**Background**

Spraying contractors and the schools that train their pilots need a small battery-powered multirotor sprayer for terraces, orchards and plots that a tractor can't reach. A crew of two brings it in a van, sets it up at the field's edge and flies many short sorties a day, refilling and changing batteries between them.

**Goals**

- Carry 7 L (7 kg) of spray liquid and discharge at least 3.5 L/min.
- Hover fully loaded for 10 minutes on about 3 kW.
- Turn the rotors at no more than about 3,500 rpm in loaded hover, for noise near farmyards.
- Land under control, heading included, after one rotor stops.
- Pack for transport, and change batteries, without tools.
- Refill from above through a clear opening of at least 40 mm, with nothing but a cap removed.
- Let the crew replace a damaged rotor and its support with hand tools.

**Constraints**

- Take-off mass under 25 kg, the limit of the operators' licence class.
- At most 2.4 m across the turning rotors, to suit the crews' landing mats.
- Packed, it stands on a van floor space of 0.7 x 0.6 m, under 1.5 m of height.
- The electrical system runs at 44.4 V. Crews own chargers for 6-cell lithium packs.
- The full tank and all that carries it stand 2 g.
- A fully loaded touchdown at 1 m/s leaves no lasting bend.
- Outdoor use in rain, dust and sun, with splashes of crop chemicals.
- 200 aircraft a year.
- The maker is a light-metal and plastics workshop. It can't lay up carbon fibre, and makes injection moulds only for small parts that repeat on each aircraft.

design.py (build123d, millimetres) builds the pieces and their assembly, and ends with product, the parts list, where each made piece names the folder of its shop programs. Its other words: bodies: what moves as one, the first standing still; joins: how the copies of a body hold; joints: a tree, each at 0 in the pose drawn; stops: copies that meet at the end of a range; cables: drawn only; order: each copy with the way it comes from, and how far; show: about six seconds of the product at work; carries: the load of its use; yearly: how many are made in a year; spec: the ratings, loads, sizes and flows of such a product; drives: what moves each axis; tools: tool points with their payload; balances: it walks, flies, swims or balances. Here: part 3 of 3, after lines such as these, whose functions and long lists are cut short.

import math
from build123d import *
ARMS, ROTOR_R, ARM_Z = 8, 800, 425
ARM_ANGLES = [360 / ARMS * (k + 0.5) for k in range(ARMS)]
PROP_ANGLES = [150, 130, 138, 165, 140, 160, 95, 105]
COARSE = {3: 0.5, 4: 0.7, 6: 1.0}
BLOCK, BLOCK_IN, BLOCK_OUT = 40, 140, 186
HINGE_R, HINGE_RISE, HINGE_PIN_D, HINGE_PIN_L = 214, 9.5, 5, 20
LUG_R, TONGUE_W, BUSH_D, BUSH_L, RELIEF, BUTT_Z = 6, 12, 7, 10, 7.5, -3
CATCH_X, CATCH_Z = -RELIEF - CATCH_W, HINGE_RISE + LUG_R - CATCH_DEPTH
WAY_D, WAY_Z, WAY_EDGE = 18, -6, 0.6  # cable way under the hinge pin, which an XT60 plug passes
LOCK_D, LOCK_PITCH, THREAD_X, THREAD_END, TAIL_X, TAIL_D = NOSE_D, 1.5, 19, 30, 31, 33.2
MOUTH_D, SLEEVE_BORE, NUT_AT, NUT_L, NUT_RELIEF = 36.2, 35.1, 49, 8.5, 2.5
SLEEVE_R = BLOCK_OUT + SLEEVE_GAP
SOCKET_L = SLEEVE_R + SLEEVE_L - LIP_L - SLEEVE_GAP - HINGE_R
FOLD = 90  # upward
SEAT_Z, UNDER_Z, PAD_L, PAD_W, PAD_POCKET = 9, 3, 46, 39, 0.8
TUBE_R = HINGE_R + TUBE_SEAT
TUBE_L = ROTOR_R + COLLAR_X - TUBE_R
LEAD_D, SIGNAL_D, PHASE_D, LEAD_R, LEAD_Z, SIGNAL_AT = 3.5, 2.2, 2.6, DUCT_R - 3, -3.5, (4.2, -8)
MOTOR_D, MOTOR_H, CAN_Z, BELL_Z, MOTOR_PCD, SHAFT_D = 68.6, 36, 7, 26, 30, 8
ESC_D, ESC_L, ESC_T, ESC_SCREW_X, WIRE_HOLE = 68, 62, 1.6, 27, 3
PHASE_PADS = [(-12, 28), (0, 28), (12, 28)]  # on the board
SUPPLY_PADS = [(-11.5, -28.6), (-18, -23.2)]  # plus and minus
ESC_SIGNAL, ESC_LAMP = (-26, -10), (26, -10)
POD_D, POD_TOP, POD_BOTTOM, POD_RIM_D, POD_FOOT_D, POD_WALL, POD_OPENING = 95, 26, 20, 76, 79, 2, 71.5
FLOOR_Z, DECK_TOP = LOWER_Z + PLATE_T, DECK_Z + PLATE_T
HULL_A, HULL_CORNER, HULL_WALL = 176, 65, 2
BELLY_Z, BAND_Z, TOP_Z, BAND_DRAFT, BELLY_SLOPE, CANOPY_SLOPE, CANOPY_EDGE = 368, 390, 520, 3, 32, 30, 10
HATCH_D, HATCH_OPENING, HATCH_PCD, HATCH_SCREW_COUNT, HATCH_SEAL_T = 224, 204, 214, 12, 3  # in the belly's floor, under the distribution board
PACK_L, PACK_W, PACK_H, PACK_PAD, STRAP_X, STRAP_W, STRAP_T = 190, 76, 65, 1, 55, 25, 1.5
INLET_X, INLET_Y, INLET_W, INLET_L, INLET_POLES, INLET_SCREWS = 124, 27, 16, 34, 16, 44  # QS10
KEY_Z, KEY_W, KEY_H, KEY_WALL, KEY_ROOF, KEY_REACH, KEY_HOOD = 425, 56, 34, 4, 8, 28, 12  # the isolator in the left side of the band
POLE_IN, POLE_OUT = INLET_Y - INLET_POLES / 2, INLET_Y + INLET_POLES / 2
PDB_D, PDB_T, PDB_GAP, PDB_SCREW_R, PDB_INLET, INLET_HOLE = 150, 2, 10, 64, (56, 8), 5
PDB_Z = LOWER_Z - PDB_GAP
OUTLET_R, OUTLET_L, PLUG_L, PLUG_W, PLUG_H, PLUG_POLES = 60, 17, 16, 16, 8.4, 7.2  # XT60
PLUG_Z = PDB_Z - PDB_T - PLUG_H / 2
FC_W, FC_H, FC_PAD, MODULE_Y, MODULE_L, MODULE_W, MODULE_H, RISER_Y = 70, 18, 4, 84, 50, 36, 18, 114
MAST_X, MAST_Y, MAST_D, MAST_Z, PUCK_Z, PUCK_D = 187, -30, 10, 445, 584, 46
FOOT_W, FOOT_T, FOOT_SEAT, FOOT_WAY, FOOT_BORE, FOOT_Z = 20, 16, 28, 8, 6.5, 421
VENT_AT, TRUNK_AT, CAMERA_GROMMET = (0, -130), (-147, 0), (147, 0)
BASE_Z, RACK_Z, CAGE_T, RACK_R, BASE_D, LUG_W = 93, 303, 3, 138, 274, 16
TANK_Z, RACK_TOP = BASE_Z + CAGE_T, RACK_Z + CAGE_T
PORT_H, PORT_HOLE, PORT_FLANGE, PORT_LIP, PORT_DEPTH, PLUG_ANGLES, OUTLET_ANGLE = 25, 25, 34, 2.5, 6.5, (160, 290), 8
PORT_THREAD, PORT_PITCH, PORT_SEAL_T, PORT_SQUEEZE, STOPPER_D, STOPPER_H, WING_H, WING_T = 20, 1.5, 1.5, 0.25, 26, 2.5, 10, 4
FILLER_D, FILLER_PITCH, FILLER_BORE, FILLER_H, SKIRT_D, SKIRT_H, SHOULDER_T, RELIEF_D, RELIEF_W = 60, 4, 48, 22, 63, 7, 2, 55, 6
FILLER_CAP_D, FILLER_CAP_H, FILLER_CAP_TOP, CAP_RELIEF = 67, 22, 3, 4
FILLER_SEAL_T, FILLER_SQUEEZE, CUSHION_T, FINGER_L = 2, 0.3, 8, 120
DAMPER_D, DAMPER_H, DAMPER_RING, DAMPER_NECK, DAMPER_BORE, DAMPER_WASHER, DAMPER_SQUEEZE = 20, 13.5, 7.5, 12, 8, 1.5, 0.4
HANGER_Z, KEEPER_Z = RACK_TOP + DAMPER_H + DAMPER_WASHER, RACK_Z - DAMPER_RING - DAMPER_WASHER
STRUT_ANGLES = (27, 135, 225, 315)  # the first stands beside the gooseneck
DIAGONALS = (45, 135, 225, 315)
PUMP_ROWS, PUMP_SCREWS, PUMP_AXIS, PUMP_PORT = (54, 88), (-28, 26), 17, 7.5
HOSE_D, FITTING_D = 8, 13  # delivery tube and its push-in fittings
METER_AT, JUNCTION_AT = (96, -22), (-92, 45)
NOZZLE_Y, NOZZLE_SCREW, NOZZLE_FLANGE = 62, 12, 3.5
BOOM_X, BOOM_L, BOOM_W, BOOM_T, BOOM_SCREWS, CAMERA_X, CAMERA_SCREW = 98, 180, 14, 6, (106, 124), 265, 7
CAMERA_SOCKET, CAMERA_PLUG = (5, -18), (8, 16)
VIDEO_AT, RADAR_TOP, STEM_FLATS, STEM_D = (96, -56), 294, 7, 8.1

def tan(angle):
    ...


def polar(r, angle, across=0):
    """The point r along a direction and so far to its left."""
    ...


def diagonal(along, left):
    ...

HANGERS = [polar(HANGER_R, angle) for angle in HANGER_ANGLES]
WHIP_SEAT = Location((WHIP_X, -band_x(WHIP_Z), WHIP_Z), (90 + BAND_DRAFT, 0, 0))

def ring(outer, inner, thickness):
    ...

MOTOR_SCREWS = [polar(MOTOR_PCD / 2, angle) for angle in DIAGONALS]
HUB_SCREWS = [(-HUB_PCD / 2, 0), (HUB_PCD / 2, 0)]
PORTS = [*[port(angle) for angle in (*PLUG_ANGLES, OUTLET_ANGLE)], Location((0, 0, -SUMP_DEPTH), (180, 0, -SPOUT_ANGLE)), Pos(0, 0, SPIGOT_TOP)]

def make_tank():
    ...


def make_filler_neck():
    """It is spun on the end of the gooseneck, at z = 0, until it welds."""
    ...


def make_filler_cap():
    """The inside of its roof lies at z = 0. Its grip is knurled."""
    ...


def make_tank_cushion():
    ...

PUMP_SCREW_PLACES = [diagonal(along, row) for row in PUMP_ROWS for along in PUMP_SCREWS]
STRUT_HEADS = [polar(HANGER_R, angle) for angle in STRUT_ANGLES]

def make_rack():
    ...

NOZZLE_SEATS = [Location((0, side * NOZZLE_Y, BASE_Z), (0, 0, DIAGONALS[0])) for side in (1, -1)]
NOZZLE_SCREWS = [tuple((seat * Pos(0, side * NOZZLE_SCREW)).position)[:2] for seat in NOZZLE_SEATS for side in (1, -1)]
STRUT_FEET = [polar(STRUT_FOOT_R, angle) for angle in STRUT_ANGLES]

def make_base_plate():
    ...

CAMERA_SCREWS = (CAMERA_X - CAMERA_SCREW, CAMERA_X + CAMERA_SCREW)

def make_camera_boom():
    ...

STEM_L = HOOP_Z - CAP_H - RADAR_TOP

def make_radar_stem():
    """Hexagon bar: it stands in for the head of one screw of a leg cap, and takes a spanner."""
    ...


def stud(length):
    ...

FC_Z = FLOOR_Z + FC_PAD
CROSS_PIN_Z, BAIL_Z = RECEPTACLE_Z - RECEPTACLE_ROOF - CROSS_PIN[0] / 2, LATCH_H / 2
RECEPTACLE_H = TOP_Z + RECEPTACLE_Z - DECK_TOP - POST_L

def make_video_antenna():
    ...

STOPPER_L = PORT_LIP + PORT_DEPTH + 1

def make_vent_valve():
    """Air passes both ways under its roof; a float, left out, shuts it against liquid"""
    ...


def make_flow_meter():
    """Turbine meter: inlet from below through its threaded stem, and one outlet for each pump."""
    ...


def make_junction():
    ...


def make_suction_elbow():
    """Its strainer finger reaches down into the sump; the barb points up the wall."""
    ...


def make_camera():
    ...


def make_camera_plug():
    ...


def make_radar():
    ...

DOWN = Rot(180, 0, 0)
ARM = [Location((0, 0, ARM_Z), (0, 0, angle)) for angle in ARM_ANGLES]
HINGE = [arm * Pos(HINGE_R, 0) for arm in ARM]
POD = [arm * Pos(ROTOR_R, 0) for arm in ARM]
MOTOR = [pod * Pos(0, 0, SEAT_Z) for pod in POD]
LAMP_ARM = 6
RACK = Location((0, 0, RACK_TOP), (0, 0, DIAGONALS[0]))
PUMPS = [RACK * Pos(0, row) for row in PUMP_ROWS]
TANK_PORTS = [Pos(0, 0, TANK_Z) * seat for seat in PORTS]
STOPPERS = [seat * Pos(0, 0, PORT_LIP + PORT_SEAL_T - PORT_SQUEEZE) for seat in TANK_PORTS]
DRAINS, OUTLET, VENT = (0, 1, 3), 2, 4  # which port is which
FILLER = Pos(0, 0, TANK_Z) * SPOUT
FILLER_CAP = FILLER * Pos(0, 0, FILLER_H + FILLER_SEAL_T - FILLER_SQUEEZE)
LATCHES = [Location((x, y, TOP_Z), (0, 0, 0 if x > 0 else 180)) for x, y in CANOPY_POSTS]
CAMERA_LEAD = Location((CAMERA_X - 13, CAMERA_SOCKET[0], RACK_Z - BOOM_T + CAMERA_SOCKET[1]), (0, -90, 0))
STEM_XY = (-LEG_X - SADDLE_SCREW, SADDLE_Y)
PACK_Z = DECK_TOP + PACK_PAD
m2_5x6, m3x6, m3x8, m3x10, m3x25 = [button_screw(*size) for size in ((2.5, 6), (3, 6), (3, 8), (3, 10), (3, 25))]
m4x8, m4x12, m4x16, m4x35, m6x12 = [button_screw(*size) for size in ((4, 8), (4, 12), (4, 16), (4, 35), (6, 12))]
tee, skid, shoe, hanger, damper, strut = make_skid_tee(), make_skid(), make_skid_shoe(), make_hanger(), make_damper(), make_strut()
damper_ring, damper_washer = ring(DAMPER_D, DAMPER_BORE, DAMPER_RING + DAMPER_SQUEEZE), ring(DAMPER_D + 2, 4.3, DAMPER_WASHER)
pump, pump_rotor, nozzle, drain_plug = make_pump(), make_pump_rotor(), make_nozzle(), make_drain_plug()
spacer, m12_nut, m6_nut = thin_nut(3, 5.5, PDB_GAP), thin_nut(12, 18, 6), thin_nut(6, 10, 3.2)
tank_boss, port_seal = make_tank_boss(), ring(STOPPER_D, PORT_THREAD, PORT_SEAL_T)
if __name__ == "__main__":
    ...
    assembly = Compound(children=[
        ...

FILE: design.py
        *[Pos(x, y, z) * damper_washer for z in (HANGER_Z - DAMPER_WASHER, KEEPER_Z) for x, y in HANGERS],  # Damper washer
        *[Pos(x, y, KEEPER_Z) * DOWN * m4x35 for x, y in HANGERS],  # Damper screw, nylon patch
        Pos(0, 0, RACK_Z) * make_rack(),  # Rack-1
        *[Location((x, y, TANK_Z), (0, 0, angle)) * strut for (x, y), angle in zip(STRUT_FEET, STRUT_ANGLES)],  # Strut
        *[Pos(x, y, BASE_Z) * DOWN * m4x8 for x, y in STRUT_FEET],  # Strut screw, thread lock
        *[Pos(x, y, RACK_TOP) * m4x12 for x, y in STRUT_HEADS],  # Rack screw, thread lock
        Pos(0, 0, BASE_Z) * make_base_plate(),  # Base plate-1
        Pos(0, 0, TANK_Z) * make_tank(),  # Tank-1
        Pos(0, 0, RACK_Z - CUSHION_T) * make_tank_cushion(),  # Tank cushion-1
        FILLER * make_filler_neck(),  # Filler neck-1
        FILLER_CAP * make_filler_cap(),  # Filler cap-1
        FILLER_CAP * DOWN * ring(FILLER_D - 0.4, FILLER_BORE, FILLER_SEAL_T),  # Filler seal-1
        *[seat * tank_boss for seat in TANK_PORTS],  # Tank boss
        *[seat * DOWN * port_seal for seat in STOPPERS],  # Port seal
        *[STOPPERS[k] * drain_plug for k in DRAINS],  # Drain plug
        STOPPERS[OUTLET] * make_suction_elbow(),  # Suction elbow-1
        STOPPERS[VENT] * make_vent_valve(),  # Vent valve-1
        *[seat * pump for seat in PUMPS],  # Pump
        *[seat * Pos(0, 0, PUMP_AXIS) * pump_rotor for seat in PUMPS],  # Pump rotor
        *[Pos(x, y, RACK_Z) * DOWN * m3x8 for x, y in PUMP_SCREW_PLACES],  # Pump screw, nylon patch
        RACK * Pos(*METER_AT) * make_flow_meter(),  # Flow meter-1
        RACK * Pos(*JUNCTION_AT) * make_junction(),  # Payload connector-1
        *[RACK * Pos(*at, -CAGE_T) * DOWN * m12_nut for at in (METER_AT, JUNCTION_AT)],  # Panel nut, thread lock
        *[seat * nozzle for seat in NOZZLE_SEATS],  # Nozzle
        *[Pos(x, y, BASE_Z - NOZZLE_FLANGE) * DOWN * m2_5x6 for x, y in NOZZLE_SCREWS],  # Nozzle screw, nylon patch
        Pos(BOOM_X, 0, RACK_Z - BOOM_T / 2) * make_camera_boom(),  # Camera boom-1
        *[Pos(x, 0, RACK_TOP) * m3x8 for x in BOOM_SCREWS],  # Boom screw, thread lock
        Pos(CAMERA_X, 0, RACK_Z - BOOM_T) * make_camera(),  # Camera-1
        CAMERA_LEAD * make_camera_plug(),  # Camera plug-1
        *[Pos(x, 0, RACK_Z) * m3x10 for x in CAMERA_SCREWS],  # Camera screw, nylon patch
        Pos(*VIDEO_AT, RACK_Z) * DOWN * make_video_antenna(),  # Video antenna-1
        Pos(*VIDEO_AT, RACK_TOP) * m6_nut,  # Antenna nut, thread lock-2
        Pos(*STEM_XY, RADAR_TOP) * make_radar_stem(),  # Radar stem-1
        Pos(*STEM_XY, RADAR_TOP + STEM_L + 21) * stud(30),  # Stem stud, thread lock-1
        Pos(*STEM_XY, RADAR_TOP) * make_radar(),  # Terrain radar-1
    ])


# ---------------------------------------------------------------- Product

def made(name, material, finish, **more):
    return name, {"folder": name.lower().replace(" ", "_"), "material": material, "finish": finish, **more}


def bought(name, what, finish=None, material=None, grams=None, **more):
    given = {"finish": finish, "material": material, "grams": grams}
    return name, {"bought": what, **{key: value for key, value in given.items() if value}, **more}


def thread(male, d, start, end, pitch=None):
    return {"male": male, "d": d, "pitch": pitch or COARSE[d], "from": list(start), "to": list(end)}


def tapped(d, places, z0, z1):
    return [thread(False, d, (x, y, z0), (x, y, z1)) for x, y in places]


AL, AL_HARD, NYLON_GF = "aluminium 6061-T6", "aluminium 7075-T6", "PA6-GF30"
BLACK, HULL_GREY, POD_GREY, STEEL = "#1c1c1e anodised aluminium", "#3a3b40 plastic", "#303134 plastic", "stainless steel"
MOTOR_UNIT = "brushless outrunner motor 6215, 180 rpm/V, 44.4 V, 58 A, 2685 W, sensorless"
PUMP_UNIT = "diaphragm pump with DC motor 48 V 20 W, 2 L/min, suppressed, push-in ports for 8 mm tube"
LATCH_UNIT = "captive quarter-turn stud with folding bail"
PORT_MALE = thread(True, PORT_THREAD, (0, 0, 0), (0, 0, -STOPPER_L), PORT_PITCH)
PIECES = dict([
    made("Lower plate", AL_HARD, BLACK), made("Deck", AL_HARD, BLACK),
    made("Belly shell", "ASA", POD_GREY), made("Canopy", "ASA", HULL_GREY),
    made("Canopy gasket", "foam", "black foam"), made("Root seal", "foam", "black foam"), made("Leg seal", "foam", "black foam"),
    made("Hatch", "ASA", POD_GREY), made("Hatch frame", "ASA", POD_GREY), made("Hatch seal", "foam", "black foam"),
    made("Arm root", AL_HARD, BLACK), made("Arm socket", AL_HARD, BLACK, threads=[thread(True, LOCK_D, (THREAD_END, 0, 0), (THREAD_X, 0, 0), LOCK_PITCH)]),
    made("Lock sleeve", AL, "#2a2b2e anodised aluminium", threads=[thread(False, LOCK_D, (NUT_AT, 0, 0), (NUT_AT + NUT_L, 0, 0), LOCK_PITCH)]),
    made("Arm tube", AL_HARD, "#2a2b2e anodised aluminium"), made("Motor mount", AL, BLACK),
    made("Duct cable clamp", "rubber EPDM", "black rubber"), made("Mount cable clamp", "rubber EPDM", "black rubber"),
    made("Thermal pad", "silicone", "grey rubber"), made("Speed controller", "FR4", "green"), made("Distribution board", "FR4", "green"),
    made("Pod cowl", NYLON_GF, POD_GREY), made("Pod bowl", NYLON_GF, POD_GREY),
    made("Hub washer", AL, BLACK), made("Isolator bracket", "PA12", "black plastic"),
    made("Damping pad", "foam", "black foam"), made("Battery pad", "rubber EPDM", "black rubber"), made("Canopy post", AL, "aluminium"),
    made("Mast foot", AL, BLACK), made("Mast bracket", AL, BLACK), made("Mast", AL_HARD, "aluminium"),
    made("Leg post", AL, BLACK), made("Leg cap", AL, BLACK), made("Leg hoop", AL_HARD, BLACK), made("Leg coupler", AL, BLACK),
    made("Lower leg", AL_HARD, BLACK), made("Skid", AL_HARD, BLACK), made("Skid tee", NYLON_GF, "black plastic"), made("Skid shoe", "foam", "black foam"),
    made("Hanger", AL, "aluminium"), made("Rack", AL, BLACK), made("Strut", AL, BLACK), made("Base plate", AL, "#8d9490 anodised aluminium"),
    made("Tank", "HDPE", "#a3ada9 plastic"), made("Tank cushion", "foam", "black foam"),
    made("Filler neck", "HDPE", "black plastic", threads=[thread(True, FILLER_D, (0, 0, FILLER_H), (0, 0, SHOULDER_T + RELIEF_W), FILLER_PITCH)]),
    made("Filler cap", "acetal (POM)", "black plastic", threads=[thread(False, FILLER_D, (0, 0, FILLER_CAP_TOP - FILLER_CAP_H), (0, 0, -CAP_RELIEF), FILLER_PITCH)]),
    made("Camera boom", AL, BLACK),
    made("Radar stem", AL, BLACK),
    *[bought(name, size, STEEL) for size, names in {
        "ISO7380 M4x8": ("Frame screw, thread lock", "Post screw, thread lock", "Hanger screw, thread lock", "Strut screw, thread lock"),
        "ISO7380 M3x6": ("Controller screw, thread lock", "Board screw, thread lock", "Socket screw, nylon patch"),
        "ISO7380 M3x8": ("Pump screw, nylon patch", "Boom screw, thread lock", "Bracket screw, thread lock", "Isolator screw, nylon patch"),
        "ISO7380 M3x25": ("Foot screw, thread lock",), "ISO7380 M4x12": ("Rack screw, thread lock",), "ISO7380 M4x35": ("Damper screw, nylon patch",), "ISO7380 M2.5x6": ("Nozzle screw, nylon patch",),
        "ISO7380 M3x10": ("Camera screw, nylon patch",), "ISO7380 M6x12": ("Leg screw, thread lock",), "ISO10642 M4x10": ("Motor screw, thread lock",),
        "TAPPING 2.9x16": ("Pod screw",), "TAPPING 2.9x9.5": ("Hatch screw", "Isolator bracket screw"),
        "ISO4026 M4x30": ("Stem stud, thread lock",), "ISO4035 M12x1.5": ("Panel nut, thread lock",), "ISO4035 M6x0.75": ("Antenna nut, thread lock",)}.items() for name in names],
    bought("Hub screw, thread lock", "ISO7380 M4x16", "blackened steel"), bought("Cap screw, thread lock", "ISO4762 M4x20", "blackened steel"),
    bought("Socket pin", "countersunk grooved pin ISO 8747 3 x 4", STEEL, "stainless steel 304", 0.3),
    bought("Mount pin", "round-head grooved pin ISO 8746 3 x 4", "blackened steel", "stainless steel 304", 0.4),
    bought("Leg tie, thread lock", "hexagon spacer M6 x 40, male and female", STEEL, "stainless steel 304", 27, threads=[thread(True, 6, (0, 0, 0), (0, 0, -14)), *tapped(6, [(0, 0)], BLOCK, BLOCK - 14)]),
    bought("Latch stud", LATCH_UNIT, "blackened steel", "stainless steel 304", 7), bought("Latch bail", LATCH_UNIT, "blackened steel", "stainless steel 304", 2.5),
    bought("Latch receptacle, thread lock", "quarter-turn receptacle with M4 stud", STEEL, "stainless steel 304", 10, threads=[thread(True, 4, (0, 0, -RECEPTACLE_H), (0, 0, -RECEPTACLE_H - 8))]),
    bought("Latch retainer", "rubber retaining washer 6.2 x 14 x 1.5", "black rubber", "rubber EPDM", 0.2),
    *[bought(f"Propeller {hand}", f"balanced carbon propeller 22 x 7.4, {hand}", "black plastic", "carbon fibre", 52) for hand in ("CCW", "CW")],
    bought("Controller potting", "polyurethane potting resin, thermally conductive", "black plastic", "resin", 30),
    bought("Leg pin", "spring pin ISO 8752 3 x 20", "blackened steel", "stainless steel 304", 0.7),
    bought("Hinge pin", "hardened stainless dowel pin ISO 8734 5 x 20", STEEL, "stainless steel 420", 3),
    bought("Hinge bush", "PTFE-lined bronze plain bush 5 x 7 x 10", "bronze", "phosphor bronze", 1.5),
    bought("Lock O-ring", "ORING 32.5x2", "black rubber", "rubber EPDM"), bought("Lip O-ring", "ORING 29.5x1.5", "black rubber", "rubber EPDM"),
    bought("Board spacer", "hexagon spacer M3 x 10, tapped through", "aluminium", "aluminium", 0.6, threads=tapped(3, [(0, 0)], 0, PDB_GAP)),
    bought("Motor stator", MOTOR_UNIT, "blackened steel", "steel", 112, threads=tapped(4, MOTOR_SCREWS, 0, 6)),
    bought("Motor winding", MOTOR_UNIT, "copper", "copper", 62), bought("Motor bearing", MOTOR_UNIT, "steel", "steel", 4),
    bought("Motor rotor", MOTOR_UNIT, "blackened steel", "steel", 66),
    bought("Motor bell", MOTOR_UNIT, "aluminium", "aluminium", 44, threads=tapped(4, HUB_SCREWS, MOTOR_H, BELL_Z + 1.5)),
    bought("Pod lamp", "LED navigation lamp 12 V 0.5 W, self-adhesive", "dark grey plastic", "PC", 6),
    bought("Flight controller", "flight controller with IMU and barometer, 5 V 3 W, sealed", "dark grey plastic", "ABS", 95),
    bought("Power module", "power module 60 V to 12 V 2 A and 5 V 3 A, with voltage sense", "black plastic", "ABS", 45),
    bought("Radio receiver", "radio control and telemetry receiver 2.4 GHz, 5 V 1 W", "black plastic", "ABS", 30),
    bought("Battery", "lithium-polymer battery 6S 22.2 V 16 Ah 25C, with protection and thermistor", "#27303c plastic", "ABS", 1950),
    bought("Battery strap", "hook-and-loop strap 25 x 500", "black fabric", "fabric", 16, flexible=True),
    *[bought(name, "anti-spark panel socket QS10, 180 A, 450 A peak", "black plastic", "PA6", 34, threads=tapped(3, [(0, -INLET_SCREWS / 2), (0, INLET_SCREWS / 2)], 0, 5)) for name in ("Battery socket", "Isolator socket")],
    bought("Battery plug", "anti-spark plug QS10, 180 A, 450 A peak", "black plastic", "PA6", 30),
    bought("Isolator key", "anti-spark loop key QS10, 180 A, 450 A peak", "red plastic", "PA6", 42),
    bought("Arm outlet", "XT60PW-F board socket, 60 A", "yellow plastic", "PA6", 4), bought("Arm plug", "XT60 plug, 60 A", "yellow plastic", "PA6", 4),
    bought("Satellite receiver", "GNSS receiver with compass, 5 V 0.5 W", "white plastic", "ASA", 32),
    bought("Radio antenna", "hinged bulkhead antenna 2.4 GHz", "black plastic", "ABS", 14, threads=[thread(True, 6, (0, 0, 0), (0, 0, -8), 0.75)]),
    bought("Video antenna", "bulkhead whip antenna 5.8 GHz", "dark grey plastic", "ABS", 5, threads=[thread(True, 6, (0, 0, 0), (0, 0, -9), 0.75)]),
    bought("Breather vent", "push-in membrane vent 12 mm, IP67", "black rubber", "rubber EPDM", 2),
    bought("Antenna seal", "sealing washer 6 x 12 x 1.5", "black rubber", "rubber EPDM", 0.2),
    bought("Post sleeve", "foam bumper sleeve 7.7 x 18, 56 long", "black foam", "foam", 2),
    bought("Cable grommet", "top-hat grommet 12 x 5", "black rubber", "rubber EPDM", 1.5), bought("Lead grommet", "top-hat grommet 12 x 2.5", "black rubber", "rubber EPDM", 1.7),
    bought("Hanger grommet", "top-hat grommet 14 x 10", "black rubber", "rubber EPDM", 2.5),
    *[bought(name, f"two-part bush mount 20 x 12 x 8, silicone, {part}", "light grey rubber", "silicone", grams) for name, part, grams in (("Damper", "bush", 4), ("Damper ring", "ring", 2.4))],
    bought("Damper sleeve", "spacer tube 4.3 x 8 x 24", STEEL, "stainless steel 304", 6.8), bought("Damper washer", "wide washer 4.3 x 22 x 1.5", STEEL, "stainless steel 304", 4.3),
    bought("Tank boss", "spin-weld tank fitting M20 x 1.5", "black plastic", "HDPE", 2.5, threads=[thread(False, PORT_THREAD, (0, 0, PORT_LIP), (0, 0, -PORT_DEPTH), PORT_PITCH)]),
    bought("Port seal", "flat FKM sealing ring 20 x 26 x 1.5", "black rubber", "rubber FKM", 0.6), bought("Filler seal", "flat FKM cap seal 48 x 59.6 x 2", "black rubber", "rubber FKM", 3.6),
    bought("Drain plug", "winged screw plug M20 x 1.5", "#d4d7d6 plastic", "PP", 5, threads=[PORT_MALE]),
    bought("Vent valve", "two-way tank vent with float, M20 x 1.5", "black plastic", "PP", 8, threads=[PORT_MALE]),
    bought("Suction elbow", "swivel suction elbow M20 x 1.5 with strainer, for 12 mm hose", "black plastic", "PP", 12, threads=[PORT_MALE]),
    bought("Camera plug", "keyed circular plug, 4 poles, IP67", "black plastic", "PA6", 3),
    bought("Pump", PUMP_UNIT, "black plastic", "PA6", 110, threads=tapped(3, [(x, 0) for x in PUMP_SCREWS], 0, 6)),
    bought("Pump rotor", PUMP_UNIT, "steel", "steel", 50),
    bought("Flow meter", "turbine flow meter 0.2 to 6 L/min, 5 V, two outlets", "black plastic", "acetal (POM)", 25, threads=[thread(True, 12, (0, 0, 0), (0, 0, -11), 1.5)]),
    bought("Payload connector", "circular connector with junction, 8 poles 5 A, IP67", "grey plastic", "PA6", 25, threads=[thread(True, 12, (0, 0, 0), (0, 0, -11), 1.5)]),
    bought("Nozzle", "flat-fan nozzle 110-05 with drip stop, 2 L/min, push-in port for 8 mm tube", "dark grey plastic", "acetal (POM)", 6),

    bought("Camera", "live-view camera with video transmitter, 12 V 3 W, IP67", "black plastic", "ABS", 35, threads=tapped(3, [(-CAMERA_SCREW, 0), (CAMERA_SCREW, 0)], 0, -6)),
    # The radar's stud goes into the stem with thread lock.
    bought("Terrain radar", "radar altimeter 24 GHz, 5 V 1 W, IP67", "#9a9a9c plastic", "ASA", 45, threads=[thread(True, 4, (0, 0, 0), (0, 0, 8))]),
])


def of(name, k, each=1):
    """The copies of a piece that belong to the k-th arm, leg or pump, counted from 0."""
    return [f"{name}-{each * k + i + 1}" for i in range(each)]


def copies(name, count, first=1):
    return [f"{name}-{i}" for i in range(first, first + count)]


def point(place, *at):
    return [round(v, 2) for v in (place * Pos(*at)).position]


def way(place, *along):
    return [round(v, 5) for v in (place * Pos(*along)).position - place.position]


def propeller_name(k):
    return f"Propeller {'CW' if k % 2 else 'CCW'}-{k // 2 + 1}"


ARM_PARTS = {"Hinge pin": 1, "Arm socket": 1, "Arm tube": 1, "Socket pin": 1, "Mount pin": 1, "Motor mount": 1, "Mount cable clamp": 1, "Motor stator": 1, "Motor winding": 1, "Motor bearing": 2, "Motor screw, thread lock": 4,
             "Thermal pad": 1, "Speed controller": 1, "Controller potting": 1, "Controller screw, thread lock": 2, "Pod cowl": 1, "Pod bowl": 1, "Pod screw": 3}
# The sleeve leaves its thread after five turns and then slides: to the notch of the folded arm, clear of the tongue, and off the socket. It stays captive on the tube.
CAUGHT, UNLOCKED, UNSCREWED = [(HINGE_R + x - SLEEVE_R) / LOCK_PITCH * 360 for x in (CATCH_Z - HINGE_RISE + 0.2, LUG_R + 1, SOCKET_L + 1)]
SPIN = [-1 if k % 2 else 1 for k in range(ARMS)]
PARKED = [SPIN[k] * (ARM_ANGLES[k] - PROP_ANGLES[k]) % 180 for k in range(ARMS)]  # blades along the arm

# With its sleeve drawn back, an arm still lies on its butt face. It is raised by hand until it stands upright, and the sleeve is pushed down into the root's notch, which holds it there.
BODIES, JOINTS, STOPS, DRIVES, JOINS = {"frame": ["Lower plate-1"]}, [], [], [], []
for k in range(ARMS):
    n = k + 1
    BODIES[f"arm {n}"] = [name for piece, each in ARM_PARTS.items() for name in of(piece, k, each)] + ["Pod lamp-1"] * (k == LAMP_ARM)
    BODIES[f"lock {n}"] = [f"Lock sleeve-{n}", f"Lip O-ring-{n}"]
    BODIES[f"rotor {n}"] = [f"Motor rotor-{n}", f"Motor bell-{n}", propeller_name(k), f"Hub washer-{n}", *of("Hub screw, thread lock", k, 2)]
    JOINTS += [
        {"name": f"fold {n}", "type": "hinge", "on": "frame", "moves": f"arm {n}", "at": point(HINGE[k], 0, 0, HINGE_RISE), "axis": way(ARM[k], 0, -1, 0), "range": [0, FOLD],
         "after": {f"lock {n}": UNLOCKED, f"rotor {n}": PARKED[k]}, "holds_by": [f"Lock sleeve-{n}", f"Arm root-{n}"]},
        {"name": f"lock {n}", "type": "screw", "on": f"arm {n}", "moves": f"lock {n}", "at": point(ARM[k], SLEEVE_R, 0, 0), "axis": way(ARM[k], 1, 0, 0), "pitch": LOCK_PITCH, "range": [0, UNSCREWED],
         "comes_out": True, "holds_by": [f"Lip O-ring-{n}", f"Arm tube-{n}"]},
        {"name": f"rotor {n}", "type": "hinge", "on": f"arm {n}", "moves": f"rotor {n}", "at": point(MOTOR[k], 0, 0, BELL_Z), "axis": [0, 0, SPIN[k]]}]
    STOPS += [*[{"joint": f"fold {n}", "at": at, "between": [f"Arm socket-{n}", f"Arm root-{n}"]} for at in (0, FOLD)],
              {"joint": f"lock {n}", "at": 0, "between": [f"Lock sleeve-{n}", f"Arm root-{n}"]}]
    DRIVES.append({"joint": f"rotor {n}", "by": [f"Motor stator-{n}", f"Motor rotor-{n}"], "rated": 1.1, "peak": 2.9, "speed": 6292 * 6})
    JOINS += [[f"Root seal-{n}", f"Arm root-{n}", "glue"], [f"Hinge bush-{n}", f"Arm root-{n}", "press"], [f"Hinge pin-{n}", f"Arm socket-{n}", "press"],
              [f"Arm tube-{n}", f"Arm socket-{n}", "glue"], [f"Arm tube-{n}", f"Motor mount-{n}", "glue"],
              [f"Socket pin-{n}", f"Arm socket-{n}", "press"], [f"Mount pin-{n}", f"Motor mount-{n}", "press"],
              [f"Duct cable clamp-{n}", f"Arm root-{n}", "press"], [f"Mount cable clamp-{n}", f"Motor mount-{n}", "press"],
              [f"Controller potting-{n}", f"Speed controller-{n}", "glue"], [f"Arm outlet-{n}", "Distribution board-1", "solder"], [f"Arm plug-{n}", f"Arm outlet-{n}", "press"]]
for n, latch in enumerate(LATCHES, 1):
    BODIES[f"latch {n}"], BODIES[f"bail {n}"] = [f"Latch stud-{n}"], [f"Latch bail-{n}"]
    JOINTS += [{"name": f"latch {n}", "type": "hinge", "on": "frame", "moves": f"latch {n}", "at": point(latch, 0, 0, -1), "axis": [0, 0, 1], "range": [0, 90], "holds_by": [f"Latch retainer-{n}", f"Latch stud-{n}"]},
               {"name": f"bail {n}", "type": "hinge", "on": f"latch {n}", "moves": f"bail {n}", "at": point(latch, 0, 0, BAIL_Z), "axis": way(latch, 0, 1, 0), "range": [0, 180], "holds_by": "hand"}]
    STOPS += [{"joint": f"latch {n}", "at": at, "between": [f"Latch stud-{n}", f"Latch receptacle, thread lock-{n}"]} for at in (0, 90)]
    JOINS.append([f"Latch retainer-{n}", "Canopy-1", "glue"])
for n, seat in enumerate(PUMPS, 1):
    BODIES[f"pump {n}"] = [f"Pump rotor-{n}"]
    JOINTS.append({"name": f"pump {n}", "type": "hinge", "on": "frame", "moves": f"pump {n}", "at": point(seat, 0, 0, PUMP_AXIS), "axis": way(seat, 1, 0, 0)})
    DRIVES.append({"joint": f"pump {n}", "by": [f"Pump-{n}", f"Pump rotor-{n}"], "rated": 0.03, "peak": 0.08, "speed": 4000 * 6})
for k in range(4):
    n, hoop_name, skid_name = k + 1, f"Leg hoop-{k // 2 + 1}", f"Skid-{k % 2 + 1}"
    JOINS += [[f"Leg cap-{n}", hoop_name, "clamp"], [hoop_name, f"Leg coupler-{n}", "glue"], [f"Lower leg-{n}", f"Leg coupler-{n}", "glue"],
              [f"Lower leg-{n}", f"Skid tee-{n}", "glue"], [skid_name, f"Skid tee-{n}", "glue"], [f"Skid shoe-{n}", skid_name, "press"],
              [f"Leg pin-{n}", f"Leg coupler-{n}", "press"], [f"Leg pin-{n + 4}", f"Leg coupler-{n}", "press"],
              [f"Leg pin-{n + 8}", f"Lower leg-{n}", "press"], [f"Leg pin-{n + 12}", skid_name, "press"], [f"Hanger grommet-{n}", "Belly shell-1", "press"],
              [f"Leg seal-{n}", f"Leg post-{n}", "glue"], [f"Post sleeve-{n}", f"Canopy post-{n}", "press"]]
JOINS += [["Canopy gasket-1", "Belly shell-1", "glue"], ["Pod lamp-1", f"Pod bowl-{LAMP_ARM + 1}", "glue"], ["Mast-1", "Mast foot-1", "glue"], ["Satellite receiver-1", "Mast-1", "glue"],
          ["Hatch frame-1", "Belly shell-1", "glue"], ["Hatch seal-1", "Hatch frame-1", "glue"], ["Mast bracket-1", "Belly shell-1", "glue"], ["Isolator bracket-1", "Belly shell-1", "glue"],
          ["Flight controller-1", "Damping pad-1", "glue"], ["Battery pad-1", "Deck-1", "glue"], ["Tank cushion-1", "Rack-1", "glue"], ["Isolator key-1", "Isolator socket-1", "press"], ["Camera plug-1", "Camera-1", "press"],
          *[[name, "Lower plate-1", "glue"] for name in ("Damping pad-1", "Power module-1", "Radio receiver-1")],
          *[[name, "Belly shell-1", "press"] for name in ("Breather vent-1", "Cable grommet-1", "Lead grommet-1")],
          *[[name, "Lower plate-1", "press"] for name in ("Cable grommet-2", "Cable grommet-3", "Lead grommet-2")], *[[name, "Tank-1", "weld"] for name in ("Filler neck-1", *copies("Tank boss", len(PORTS)))]]
for n in (1, 2):
    JOINS += [[f"Battery plug-{n}", f"Battery socket-{n}", "press"],
              *[[f"Battery strap-{n}", name, "tie"] for name in copies("Battery", 2)]]  # each strap passes through the deck and shuts on itself by hook and loop


# ---------------------------------------------------------------- Cables and hoses

def cable(d, colour, place, corners, body="frame"):
    """A cable along straight runs, bent at each corner to a little over three diameters. body is a name, or gives one for each point."""
    spots, radius = [Vector(c) for c in corners], 3.15 * d
    heads = [(b - a).normalized() for a, b in zip(spots, spots[1:])]
    marks = [(spots[0], heads[0])]
    for spot, before, after in zip(spots[1:], heads, heads[1:]):
        back = radius * tan(before.get_angle(after) / 2)
        marks += [(spot - before * back, before), (spot + after * back, after)]
    marks.append((spots[-1], heads[-1]))
    marks = [mark for mark, following in zip(marks, marks[1:]) if (following[0] - mark[0]).length > 1.5] + marks[-1:]
    return {"d": d, "finish": f"{colour} rubber", "through": [[body(p) if callable(body) else body, point(place, *p), way(place, *head)] for p, head in marks]}


def waves(y, high, step):
    """Slack that lies in waves in an arm's tube. The fold draws 21 of it from the power leads and 30 from the signal lead. Their braided sleeve through the hinge is left out"""
    return [(x, y, high if n % 2 else -high) for n, x in enumerate(range(TUBE_R + 54, ROTOR_R - 135, step))]


def arm_cables(k):
    arm, board = f"arm {k + 1}", UNDER_Z - ESC_T
    body = lambda p: arm if p.X > HINGE_R else "frame"
    plug, low, inner, outer = OUTLET_R + OUTLET_L + PLUG_L, PLUG_Z - ARM_Z, BLOCK_OUT, TUBE_R + 8
    leads = []
    for colour, y, drop, (pad_x, pad_y) in zip(("red", "black"), (-PLUG_POLES / 2, PLUG_POLES / 2), (-22, -25), SUPPLY_PADS):
        leads.append(cable(LEAD_D, colour, ARM[k], [(plug, y, low), (LEAD_R, y, low), (LEAD_R, y, LEAD_Z), (inner, y, LEAD_Z), (outer + 24, y, LEAD_Z), *waves(y, 9.5, 42), (ROTOR_R - 105, y, LEAD_Z),
                                                 (ROTOR_R - 38, y, LEAD_Z), (ROTOR_R + drop, y, -15), (ROTOR_R + pad_x, -pad_y, -15), (ROTOR_R + pad_x, -pad_y, board)], body))
    face = round(ARM_ANGLES[k] / 90) * 90 - ARM_ANGLES[k]
    socket, high = Vector(FC_W / 2 / math.cos(math.radians(face)), 0, FC_Z + 13 - ARM_Z), WAY_Z - 3.5
    x, y = ROTOR_R + ESC_SIGNAL[0], -ESC_SIGNAL[1]
    leads.append(cable(SIGNAL_D, "white", ARM[k], [socket, socket + Vector(*polar(10, face)), (BLOCK_IN - 14, 0, high), (inner, 0, high), (outer, 0, high), (TUBE_R + 28, 9.2, 7), *waves(9.2, 7.5, 30),
                                              (ROTOR_R - 112, 9.2, -7), (ROTOR_R - 95, *SIGNAL_AT), (ROTOR_R - 43, *SIGNAL_AT), (x - 10, 5.5, -13), (x, y, -13), (x, y, board - 3)], body))
    for x, y in PHASE_PADS:
        leads.append(cable(PHASE_D, "black", POD[k], [(x, -math.sqrt(21.5 ** 2 - x * x), SEAT_Z + 4), (x, -y, SEAT_Z + 1.5), (x, -y, UNDER_Z)], arm))
    return leads


HERE, TURNED = Location(), Rot(0, 0, DIAGONALS[0])
CUP_Z, PDB_FACE, PUMP_Z, MODULE_Z = DECK_TOP - 10, PDB_Z - PDB_T, RACK_TOP + PUMP_AXIS, FLOOR_Z + 11
JUNCTION_XY, BARB = diagonal(*JUNCTION_AT), STOPPERS[OUTLET] * Pos(0, 0, 9)
LINK_Z, KEY_CUPS = FLOOR_Z + 5.5, HULL_A - 10

# Rails
#   Bus, 44.4 V (50.4 V full): two 6S 16 Ah packs in series through QS10 anti-spark plugs, the isolator key and 8 AWG leads to the distribution board.
#     It carries 70 A in loaded hover and 160 A at a thrust of 1.7 times the take-off weight. The board's shunts measure it; the flight controller holds it to 160 A and counts the charge.
#     Every branch has its fuse. The bus has none, which would stop all eight rotors at once. Each pack's lead still needs one against a short ahead of the board; none is drawn.
#   12 V 2 A and 5 V 3 A: the power module, on a fused outlet of the board. Each speed controller makes its own 12 V and 3.3 V.
# Loads
#   Motors 1 to 8, 54 A peak each: 60 A fuse, XT60 outlet, 14 AWG pair through hinge and tube, speed controller in the pod, three phase leads.
#     Throttle comes from the flight controller by the white lead. They are sensorless and have no brake. Each controller limits its current by shunts, and its heat by a thermistor.
#   Pumps 1 and 2, 0.5 A each: fused low-side switches on the board, the payload trunk, the payload connector.
#   Flow meter and terrain radar, 5 V 0.5 A from the board: payload connector, trunk, board, link cable to the flight controller.
#   Satellite receiver and radio receiver, 5 V, and camera, 12 V: their own leads to the flight controller. Pod lamp, 12 V: its speed controller.
#   Stop: the pilot disarms by radio, and pulling the red key out of the hull's left side opens the bus between the packs. It goes in last, with the canopy shut.
CABLES = [lead for k in range(ARMS) for lead in arm_cables(k)]
for side in (1, -1):
    for y in (POLE_IN, POLE_OUT):
        colour = "red" if (y == POLE_OUT) == (side > 0) else "black"
        CABLES.append(cable(5.8, colour, HERE, [(PACK_L / 2, side * y, PACK_Z + 51), (INLET_X, side * y, PACK_Z + 51), (INLET_X, side * y, DECK_TOP + 29)]))
    CABLES.append(cable(5.8, "red" if side > 0 else "black", HERE, [(INLET_X, side * POLE_OUT, CUP_Z), (INLET_X, side * POLE_OUT, PDB_FACE - 7), (PDB_INLET[0], side * PDB_INLET[1], PDB_FACE - 3.5)]))
CABLES += [
    *[cable(5.8, colour, HERE, [(INLET_X, side * POLE_IN, CUP_Z), (INLET_X, side * POLE_IN, LINK_Z), (*turn, LINK_Z), (side * INLET_POLES / 2, rise, KEY_Z), (side * INLET_POLES / 2, KEY_CUPS, KEY_Z)])
      for side, colour, turn, rise in ((1, "black", (62, 106), 135), (-1, "red", (52, 100), 128))],
    cable(3.6, "red", HERE, [(0, PDB_D / 2 - 4, PDB_FACE - 3), (0, RISER_Y + 12, PDB_FACE - 3), (0, RISER_Y + 12, MODULE_Z), (0, MODULE_Y + MODULE_W / 2, MODULE_Z)]),
    cable(3, "black", HERE, [(0, MODULE_Y - MODULE_W / 2, MODULE_Z), (0, 56, MODULE_Z), (0, 44, FC_Z + 13), (0, FC_W / 2, FC_Z + 13)]),
    cable(3, "black", HERE, [(0, MODULE_W / 2 - MODULE_Y, MODULE_Z), (0, -56, MODULE_Z), (0, -44, FC_Z + 13), (0, -FC_W / 2, FC_Z + 13)]),
    cable(3, "grey", HERE, [(0, 4 - PDB_D / 2, PDB_FACE - 3), (0, -RISER_Y - 14, PDB_FACE - 3), (0, -RISER_Y - 14, FLOOR_Z + 27), (-8, -60, FLOOR_Z + 27), (-8, -48, FC_Z + 5), (-8, -FC_W / 2, FC_Z + 5)]),
    cable(2, "black", HERE, [(0, -MODULE_Y - MODULE_W / 2, MODULE_Z), (0, -MODULE_Y - 26, MODULE_Z), (-30, -130, MODULE_Z + 4), point(WHIP_SEAT, 0, 0, -20), point(WHIP_SEAT, 0, 0, -8)]),
    cable(3, "black", HERE, [(FC_W / 2, 0, FC_Z + 13), (60, 0, FC_Z + 13), (100, 0, CUP_Z - 8), (133, 0, CUP_Z - 8), (141, MAST_Y, FOOT_Z + 1.5), (MAST_X, MAST_Y, FOOT_Z), (MAST_X, MAST_Y, PUCK_Z)]),
    cable(3, "black", HERE, [(FC_W / 2, 8, FC_Z + 5), (60, 8, FC_Z + 5), (100, 0, FLOOR_Z + 18.5), (*CAMERA_GROMMET, FLOOR_Z + 18.5), (*CAMERA_GROMMET, BELLY_Z - 14), (170, 14, RACK_Z + 6),
                             (190, 12, CAMERA_LEAD.position.Z), point(CAMERA_LEAD, 0, 0, CAMERA_PLUG[1] + 16), point(CAMERA_LEAD, 0, 0, CAMERA_PLUG[1])]),
    cable(2, "black", HERE, [(CAMERA_X - 13, 0, RACK_Z - BOOM_T - 4), (165, 0, RACK_Z - BOOM_T - 4), (140, -26, RACK_Z - BOOM_T - 4), (126, -46, RACK_TOP + 16), (*VIDEO_AT, RACK_TOP + 16), (*VIDEO_AT, RACK_Z + 9)]),
    cable(5.5, "black", HERE, [(JUNCTION_XY[0], JUNCTION_XY[1] + 10, RACK_TOP + 34), (JUNCTION_XY[0], 0, RACK_TOP + 34), (*TRUNK_AT, RACK_TOP + 34), (*TRUNK_AT, PDB_FACE + 1), (-100, 0, PDB_FACE + 1),
                               (-85, 0, PDB_FACE - 3), (4 - PDB_D / 2, 0, PDB_FACE - 3)]),
    cable(3, "black", HERE, [(STEM_XY[0], STEM_XY[1] - 14, RADAR_TOP - 8), (STEM_XY[0], 44, RADAR_TOP - 8), (-112, 0, RADAR_TOP - 12), (*JUNCTION_XY, RADAR_TOP - 12), (*JUNCTION_XY, RACK_TOP - 11)]),
    cable(3, "black", TURNED, [(METER_AT[0] - 11, METER_AT[1], RACK_TOP + 4), (66, METER_AT[1], RACK_TOP + 4), (36, 30, RACK_TOP + 2), (0, 36, RACK_TOP + 2), (-50, 36, RACK_TOP + 3), (-70, JUNCTION_AT[1], RACK_TOP + 6),
                               (JUNCTION_AT[0] + 10, JUNCTION_AT[1], RACK_TOP + 6)]),
    cable(3, "red", TURNED, [(-48, PUMP_ROWS[0], PUMP_Z), (-58, PUMP_ROWS[0], PUMP_Z), (-72, JUNCTION_AT[1], PUMP_Z), (JUNCTION_AT[0] + 10, JUNCTION_AT[1], PUMP_Z)]),
    cable(3, "red", TURNED, [(-48, PUMP_ROWS[1], PUMP_Z), (-66, PUMP_ROWS[1], PUMP_Z), (JUNCTION_AT[0], 66, PUMP_Z), (JUNCTION_AT[0], JUNCTION_AT[1] + 10, PUMP_Z)]),
    cable(1.6, "red", POD[LAMP_ARM], [(ESC_LAMP[0], -ESC_LAMP[1], UNDER_Z - ESC_T - 3), (ESC_LAMP[0], -ESC_LAMP[1], -10), (0, 0, -10), (0, 0, 4 - POD_BOTTOM)], f"arm {LAMP_ARM + 1}"),
    # Spray: tank, strainer, 12 mm hose, flow meter, 8 mm tubes, pumps, nozzles. The ear clamps on the four barbs of the suction side are left out
    cable(12, "grey", HERE, [point(BARB, -22, 0, 0), point(BARB, -45, 0, 0), (*diagonal(*METER_AT), RACK_TOP - 44), (*diagonal(*METER_AT), RACK_TOP - 20)]),
    *[cable(HOSE_D, "grey", TURNED, [(METER_AT[0] + x, METER_AT[1] + 18, PUMP_Z + PUMP_PORT), (METER_AT[0] + x, row, PUMP_Z + PUMP_PORT), (44, row, PUMP_Z + PUMP_PORT)]) for x, row in zip((-5, 5), PUMP_ROWS)],
    cable(HOSE_D, "grey", TURNED, [(44, PUMP_ROWS[0], PUMP_Z - PUMP_PORT), (78, PUMP_ROWS[0], PUMP_Z - PUMP_PORT), (88, 46, 262), (152, 22, 124), (152, 22, BASE_Z - 9), (60, -polar(NOZZLE_Y, 45)[1], BASE_Z - 9),
                              (9 - polar(NOZZLE_Y, 45)[0], -polar(NOZZLE_Y, 45)[1], BASE_Z - 7.5)]),
    cable(HOSE_D, "grey", TURNED, [(44, PUMP_ROWS[1], PUMP_Z - PUMP_PORT), (78, PUMP_ROWS[1], PUMP_Z - PUMP_PORT), (88, 70, 256), (148, polar(NOZZLE_Y, 45)[1], 124), (148, polar(NOZZLE_Y, 45)[1], BASE_Z - 8),
                              (9 + polar(NOZZLE_Y, 45)[0], polar(NOZZLE_Y, 45)[1], BASE_Z - 7.5)]),
]


# ---------------------------------------------------------------- Order of assembly

ABOVE, BELOW = [0, 0, 1], [0, 0, -1]


def put(names, side=None, travel=25):
    step = {"put": [names] if isinstance(names, str) else names}
    return {**step, "from": side, "travel": travel} if side else step


def group(name, *steps):
    return {"group": name, "steps": list(steps)}


def arm_steps(k):
    """A drive is built and run on the bench, with its leads and their plugs. In the field the whole arm is changed, by its hinge pin and those two plugs."""
    n, out, back, left = k + 1, way(ARM[k], 1, 0, 0), way(ARM[k], -1, 0, 0), way(ARM[k], 0, 1, 0)
    return [group(f"controller {n}", put(f"Speed controller-{n}"), {"put": [f"Controller potting-{n}"], "in_place": "poured"}),
            group(f"drive {n}", put(f"Motor mount-{n}"), put([f"Motor {part}-{n}" for part in ("stator", "winding", "rotor", "bell")] + of("Motor bearing", k, 2), ABOVE, 15),
                  put(of("Motor screw, thread lock", k, 4), BELOW, 15), put(f"Thermal pad-{n}", BELOW, 20), put(f"@controller {n}", BELOW, 25),
                  put(of("Controller screw, thread lock", k, 2), BELOW, 20), put(f"Mount cable clamp-{n}", back, 10),
                  put(f"Pod cowl-{n}", ABOVE, 55), put(f"Pod bowl-{n}", BELOW, 30), put(of("Pod screw", k, 3), BELOW, 42), *[put("Pod lamp-1", BELOW, 10)] * (k == LAMP_ARM)),
            group(f"tube {n}", put(f"Arm socket-{n}"), put(f"Arm tube-{n}", out, 40), put(f"Socket pin-{n}", ABOVE, 8)),
            group(f"sleeve {n}", put(f"Lock sleeve-{n}"), put(f"Lip O-ring-{n}", out, 8)),
            put(f"Lock O-ring-{n}", out, 36), put(f"@tube {n}", out, 20), put(f"Hinge pin-{n}", left, 30), put(f"@sleeve {n}", out, TUBE_R + TUBE_L - SLEEVE_R + 2),
            put(f"@drive {n}", out, 40), put(f"Mount pin-{n}", ABOVE, 8), put(f"Duct cable clamp-{n}", ABOVE, 40)]


def skid_steps(side):
    legs = (side + 1, side + 3)
    return group(f"skid {side + 1}", put(f"Skid-{side + 1}"),
                 *[put(f"{piece}-{n}", [2 - n + side, 0, 0], travel) for piece, travel in (("Skid tee", 210), ("Skid shoe", 160)) for n in legs],
                 put([f"Leg pin-{n + 12}" for n in legs], [0, 1, 0]), put([f"Lower leg-{n}" for n in legs], ABOVE, 30), put([f"Leg pin-{n + 8}" for n in legs], [1, 0, 0]),
                 put([f"Leg coupler-{n}" for n in legs], ABOVE, 40), put([f"Leg pin-{n + 4}" for n in legs], [1, 0, 0]))


# An arm's leads are drawn through root and duct as the arm goes on. The other leads get their plugs' housings once they are through their grommets. The order leaves the leads out
ORDER = [
    put("Lower plate-1"), put([*copies("Arm root", ARMS), "Mast bracket-1"], ABOVE, 10), put([*copies("Frame screw, thread lock", 4 * ARMS), *copies("Bracket screw, thread lock", 2)], BELOW, 12),
    *[put(f"Hinge bush-{k + 1}", way(ARM[k], 0, 1, 0), 26) for k in range(ARMS)], put(copies("Root seal", ARMS), BELOW, 46),
    put(copies("Board spacer", 4), BELOW, 10), put([*copies("Board screw, thread lock", 4), *copies("Cable grommet", 2, 2), "Lead grommet-2"], ABOVE, 10),
    group("belly", put("Belly shell-1"), put([*copies("Hanger grommet", 4), "Cable grommet-1", "Lead grommet-1", "Breather vent-1"], BELOW, 10),
          put("Hatch frame-1", ABOVE, 80), put("Hatch seal-1", BELOW, 10),
          put("Radio antenna-1", way(WHIP_SEAT, 0, 0, 1), 12), *[put(name, way(WHIP_SEAT, 0, 0, -1), 12) for name in ("Antenna seal-1", "Antenna nut, thread lock-1")]),
    *[group(f"post {n}", put(f"Leg post-{n}"), put(f"Leg seal-{n}", ABOVE, 40)) for n in range(1, 5)],
    put("@belly", BELOW, 80), *[put(f"@post {n}", BELOW, 40) for n in range(1, 5)], put(copies("Leg tie, thread lock", 4), ABOVE, 20),
    put(copies("Hanger", 4), BELOW, 55), put(copies("Hanger screw, thread lock", 4), ABOVE, 12),
    *[step for k in range(ARMS) for step in arm_steps(k)],
    group("board", put("Distribution board-1"), put(copies("Arm outlet", ARMS), BELOW, 10)), put("@board", BELOW, 35), put(copies("Board screw, thread lock", 4, 5), BELOW, 35),
    *[{"put": [f"Arm plug-{k + 1}"], "path": [way(ARM[k], *move) for move in ((8, 0, 0), (0, -20 if k % 2 else 20, 0), (-14, 0, 0), (0, 0, -35))]} for k in range(ARMS)],
    put(["Damping pad-1", "Power module-1", "Radio receiver-1"], ABOVE, 45), put("Flight controller-1", ABOVE, 45),
    group("isolator", put("Isolator bracket-1"), put("Isolator socket-1", [0, 1, 0], 30), put(copies("Isolator screw, nylon patch", 2), [0, -1, 0], 30)),
    group("deck", put("Deck-1"), put([*copies("Canopy post", 4), *copies("Battery socket", 2), "Battery pad-1"], ABOVE, 15),
          put(copies("Post sleeve", 4), ABOVE, 72), put([*copies("Post screw, thread lock", 4), *copies("Socket screw, nylon patch", 4)], BELOW, 14),
          put(copies("Latch receptacle, thread lock", 4), ABOVE, 12), put("@isolator", BELOW, 10), put(copies("Isolator bracket screw", 2), ABOVE, 12)),
    put("@deck", ABOVE, 40), put([*copies("Frame screw, thread lock", 4 * ARMS, 4 * ARMS + 1), *copies("Bracket screw, thread lock", 2, 3), *copies("Leg screw, thread lock", 4)], ABOVE, 14),
    skid_steps(0), skid_steps(1),
    group("gear", put(copies("Leg hoop", 2)), put("@skid 1", BELOW, 40), put("@skid 2", BELOW, 40), put(copies("Leg pin", 4), [1, 0, 0])),
    put("@gear", BELOW, 20), put(copies("Leg cap", 4), BELOW, 15), put(copies("Cap screw, thread lock", 7), BELOW, 22),
    group("stem", put("Radar stem-1"), put("Stem stud, thread lock-1", ABOVE, 12)), put("@stem", BELOW, 24), put("Terrain radar-1", BELOW, 12),
    put("Hatch-1", BELOW, 10), put(copies("Hatch screw", HATCH_SCREW_COUNT), BELOW, 12),
    group("tank", put("Tank-1"), put("Filler neck-1", ABOVE, 10),
          *[put(name, way(seat, 0, 0, 1), 14) for n, seat in enumerate(PORTS, 1) for name in (f"Tank boss-{n}", f"Port seal-{n}")],
          *[put(f"Drain plug-{n}", way(PORTS[k], 0, 0, 1), 14) for n, k in enumerate(DRAINS, 1)],
          put("Suction elbow-1", way(PORTS[OUTLET], 0, 0, 1), FINGER_L + 4), put("Vent valve-1", ABOVE, 14)),
    group("rack", put("Rack-1"), put(["Pump-1", "Pump rotor-1"], ABOVE, 10), put(["Pump-2", "Pump rotor-2"], ABOVE, 10), put(["Flow meter-1", "Payload connector-1"], ABOVE, 36),
          put([*copies("Pump screw, nylon patch", 4), *copies("Panel nut, thread lock", 2), "Camera boom-1", "Video antenna-1", "Tank cushion-1"], BELOW, 22),
          put([*copies("Boom screw, thread lock", 2), "Antenna nut, thread lock-2"], ABOVE, 12), put("Camera-1", BELOW, 10), put(copies("Camera screw, nylon patch", 2), ABOVE, 14),
          put(copies("Damper", 4), ABOVE, 6), put(copies("Damper sleeve", 4), ABOVE, 28), put(copies("Damper washer", 4), ABOVE, 5)),
    group("cap", put("Filler cap-1"), put("Filler seal-1", BELOW, 22)),
    group("payload", put("Base plate-1"), put(copies("Nozzle", 2), BELOW, 10), put(copies("Nozzle screw, nylon patch", 4), BELOW, 15), put("@tank", ABOVE, 12),
          *[put(f"Strut-{n}", [*polar(1, angle), 0], 25) for n, angle in enumerate(STRUT_ANGLES, 1)], put(copies("Strut screw, thread lock", 4), BELOW, 12),
          put("@rack", ABOVE, 55), put(copies("Rack screw, thread lock", 4), ABOVE, 14), put("@cap", ABOVE, 22)),
    # The spray unit hangs by four screws that are reached from outside; with them and its three plugs out, it comes down and frees the hatch.
    put("@payload", BELOW, 60), put(copies("Damper ring", 4), BELOW, 10), put(copies("Damper washer", 4, 5), BELOW, 5), put(copies("Damper screw, nylon patch", 4), BELOW, 38),
    put("Camera plug-1", [-1, 0, 0], 10),
    put("Battery-1", ABOVE, 75), put("Battery-2", ABOVE, 75), {"put": copies("Battery strap", 2), "in_place": "threaded"}, put(copies("Battery plug", 2), ABOVE, 14),
    group("canopy", put("Canopy-1"), put(copies("Latch retainer", 4), BELOW, 5)),
    put("Canopy gasket-1", ABOVE, 80), put("@canopy", ABOVE, 80),
    *[{**put([f"Latch stud-{n}", f"Latch bail-{n}"], ABOVE, 14), "turn": {"at": point(latch, 0, 0, 0), "axis": ABOVE, "angle": 90}} for n, latch in enumerate(LATCHES, 1)],
    put("Mast foot-1", [1, 0, 0], 10), put(copies("Foot screw, thread lock", 4), [1, 0, 0], 28), put("Mast-1", ABOVE, 35), put("Satellite receiver-1", ABOVE, 14),
    put([propeller_name(k) for k in range(ARMS)], ABOVE, 15), put(copies("Hub washer", ARMS), ABOVE, 8), put(copies("Hub screw, thread lock", 2 * ARMS), ABOVE, 20),
    put("Isolator key-1", [0, 1, 0], 20),
]


def every(kind, values):
    return {f"{kind} {k + 1}": value for k, value in enumerate(values)}


product = {
    "name": "Eight-rotor agricultural sprayer drone (octocopter) with folding arms",
    "yearly": 200,
    "pieces": PIECES,
    "bodies": BODIES,
    "joins": JOINS,
    "joints": JOINTS,
    "stops": STOPS,
    "drives": DRIVES,
    "tools": [{"on": "Tank-1", "at": [0, 0, TANK_Z + 80], "payload_kg": 7}],
    "balances": True,
    "cables": CABLES,
    "order": ORDER,
    "show": [{"move": every("rotor", [360] * ARMS), "seconds": 0.8},
             {"move": {**every("rotor", [2160 + turn for turn in PARKED]), **every("pump", [1440] * 2)}, "seconds": 2.4, "steady": True},
             {"move": every("lock", [UNLOCKED] * ARMS), "seconds": 0.6},
             {"move": every("fold", [FOLD] * ARMS), "seconds": 1},
             {"move": every("lock", [CAUGHT] * ARMS), "seconds": 0.3},
             {"move": every("lock", [UNLOCKED] * ARMS), "seconds": 0.3},
             {"move": every("fold", [0] * ARMS), "seconds": 1},
             {"move": every("lock", [0] * ARMS), "seconds": 0.5}],
    "carries": [{"on": ["Base plate-1"], "newtons": 140}],  # 7 L at 2 g
    "spec": {"grams": 17400, "volts": 44.4, "watts": 3000, "run_hours": 0.17, "use": "outdoor, wet", "rpm": 3500,
             # Tank and hull are vented: the tank bears its own head at 2 g, the hull the rotors' wash.
             "loads": [{"in": "Tank-1", "bar": 0.05}, {"in": "Filler cap-1", "bar": 0.05}, {"in": "Canopy-1", "bar": 0.003}, {"in": "Belly shell-1", "bar": 0.003},
                       {"on": "Motor mount-1", "newtons": 106, "way": ABOVE, "at": point(MOTOR[0], 0, 0, 0)}],  # one rotor's full thrust
             "flows": [{"of": "water", "bar": 0.05, "in": point(FILLER, 0, 0, FILLER_H - 5), "out": point(BARB, -20, 0, 0), "bore": 6}]},
}
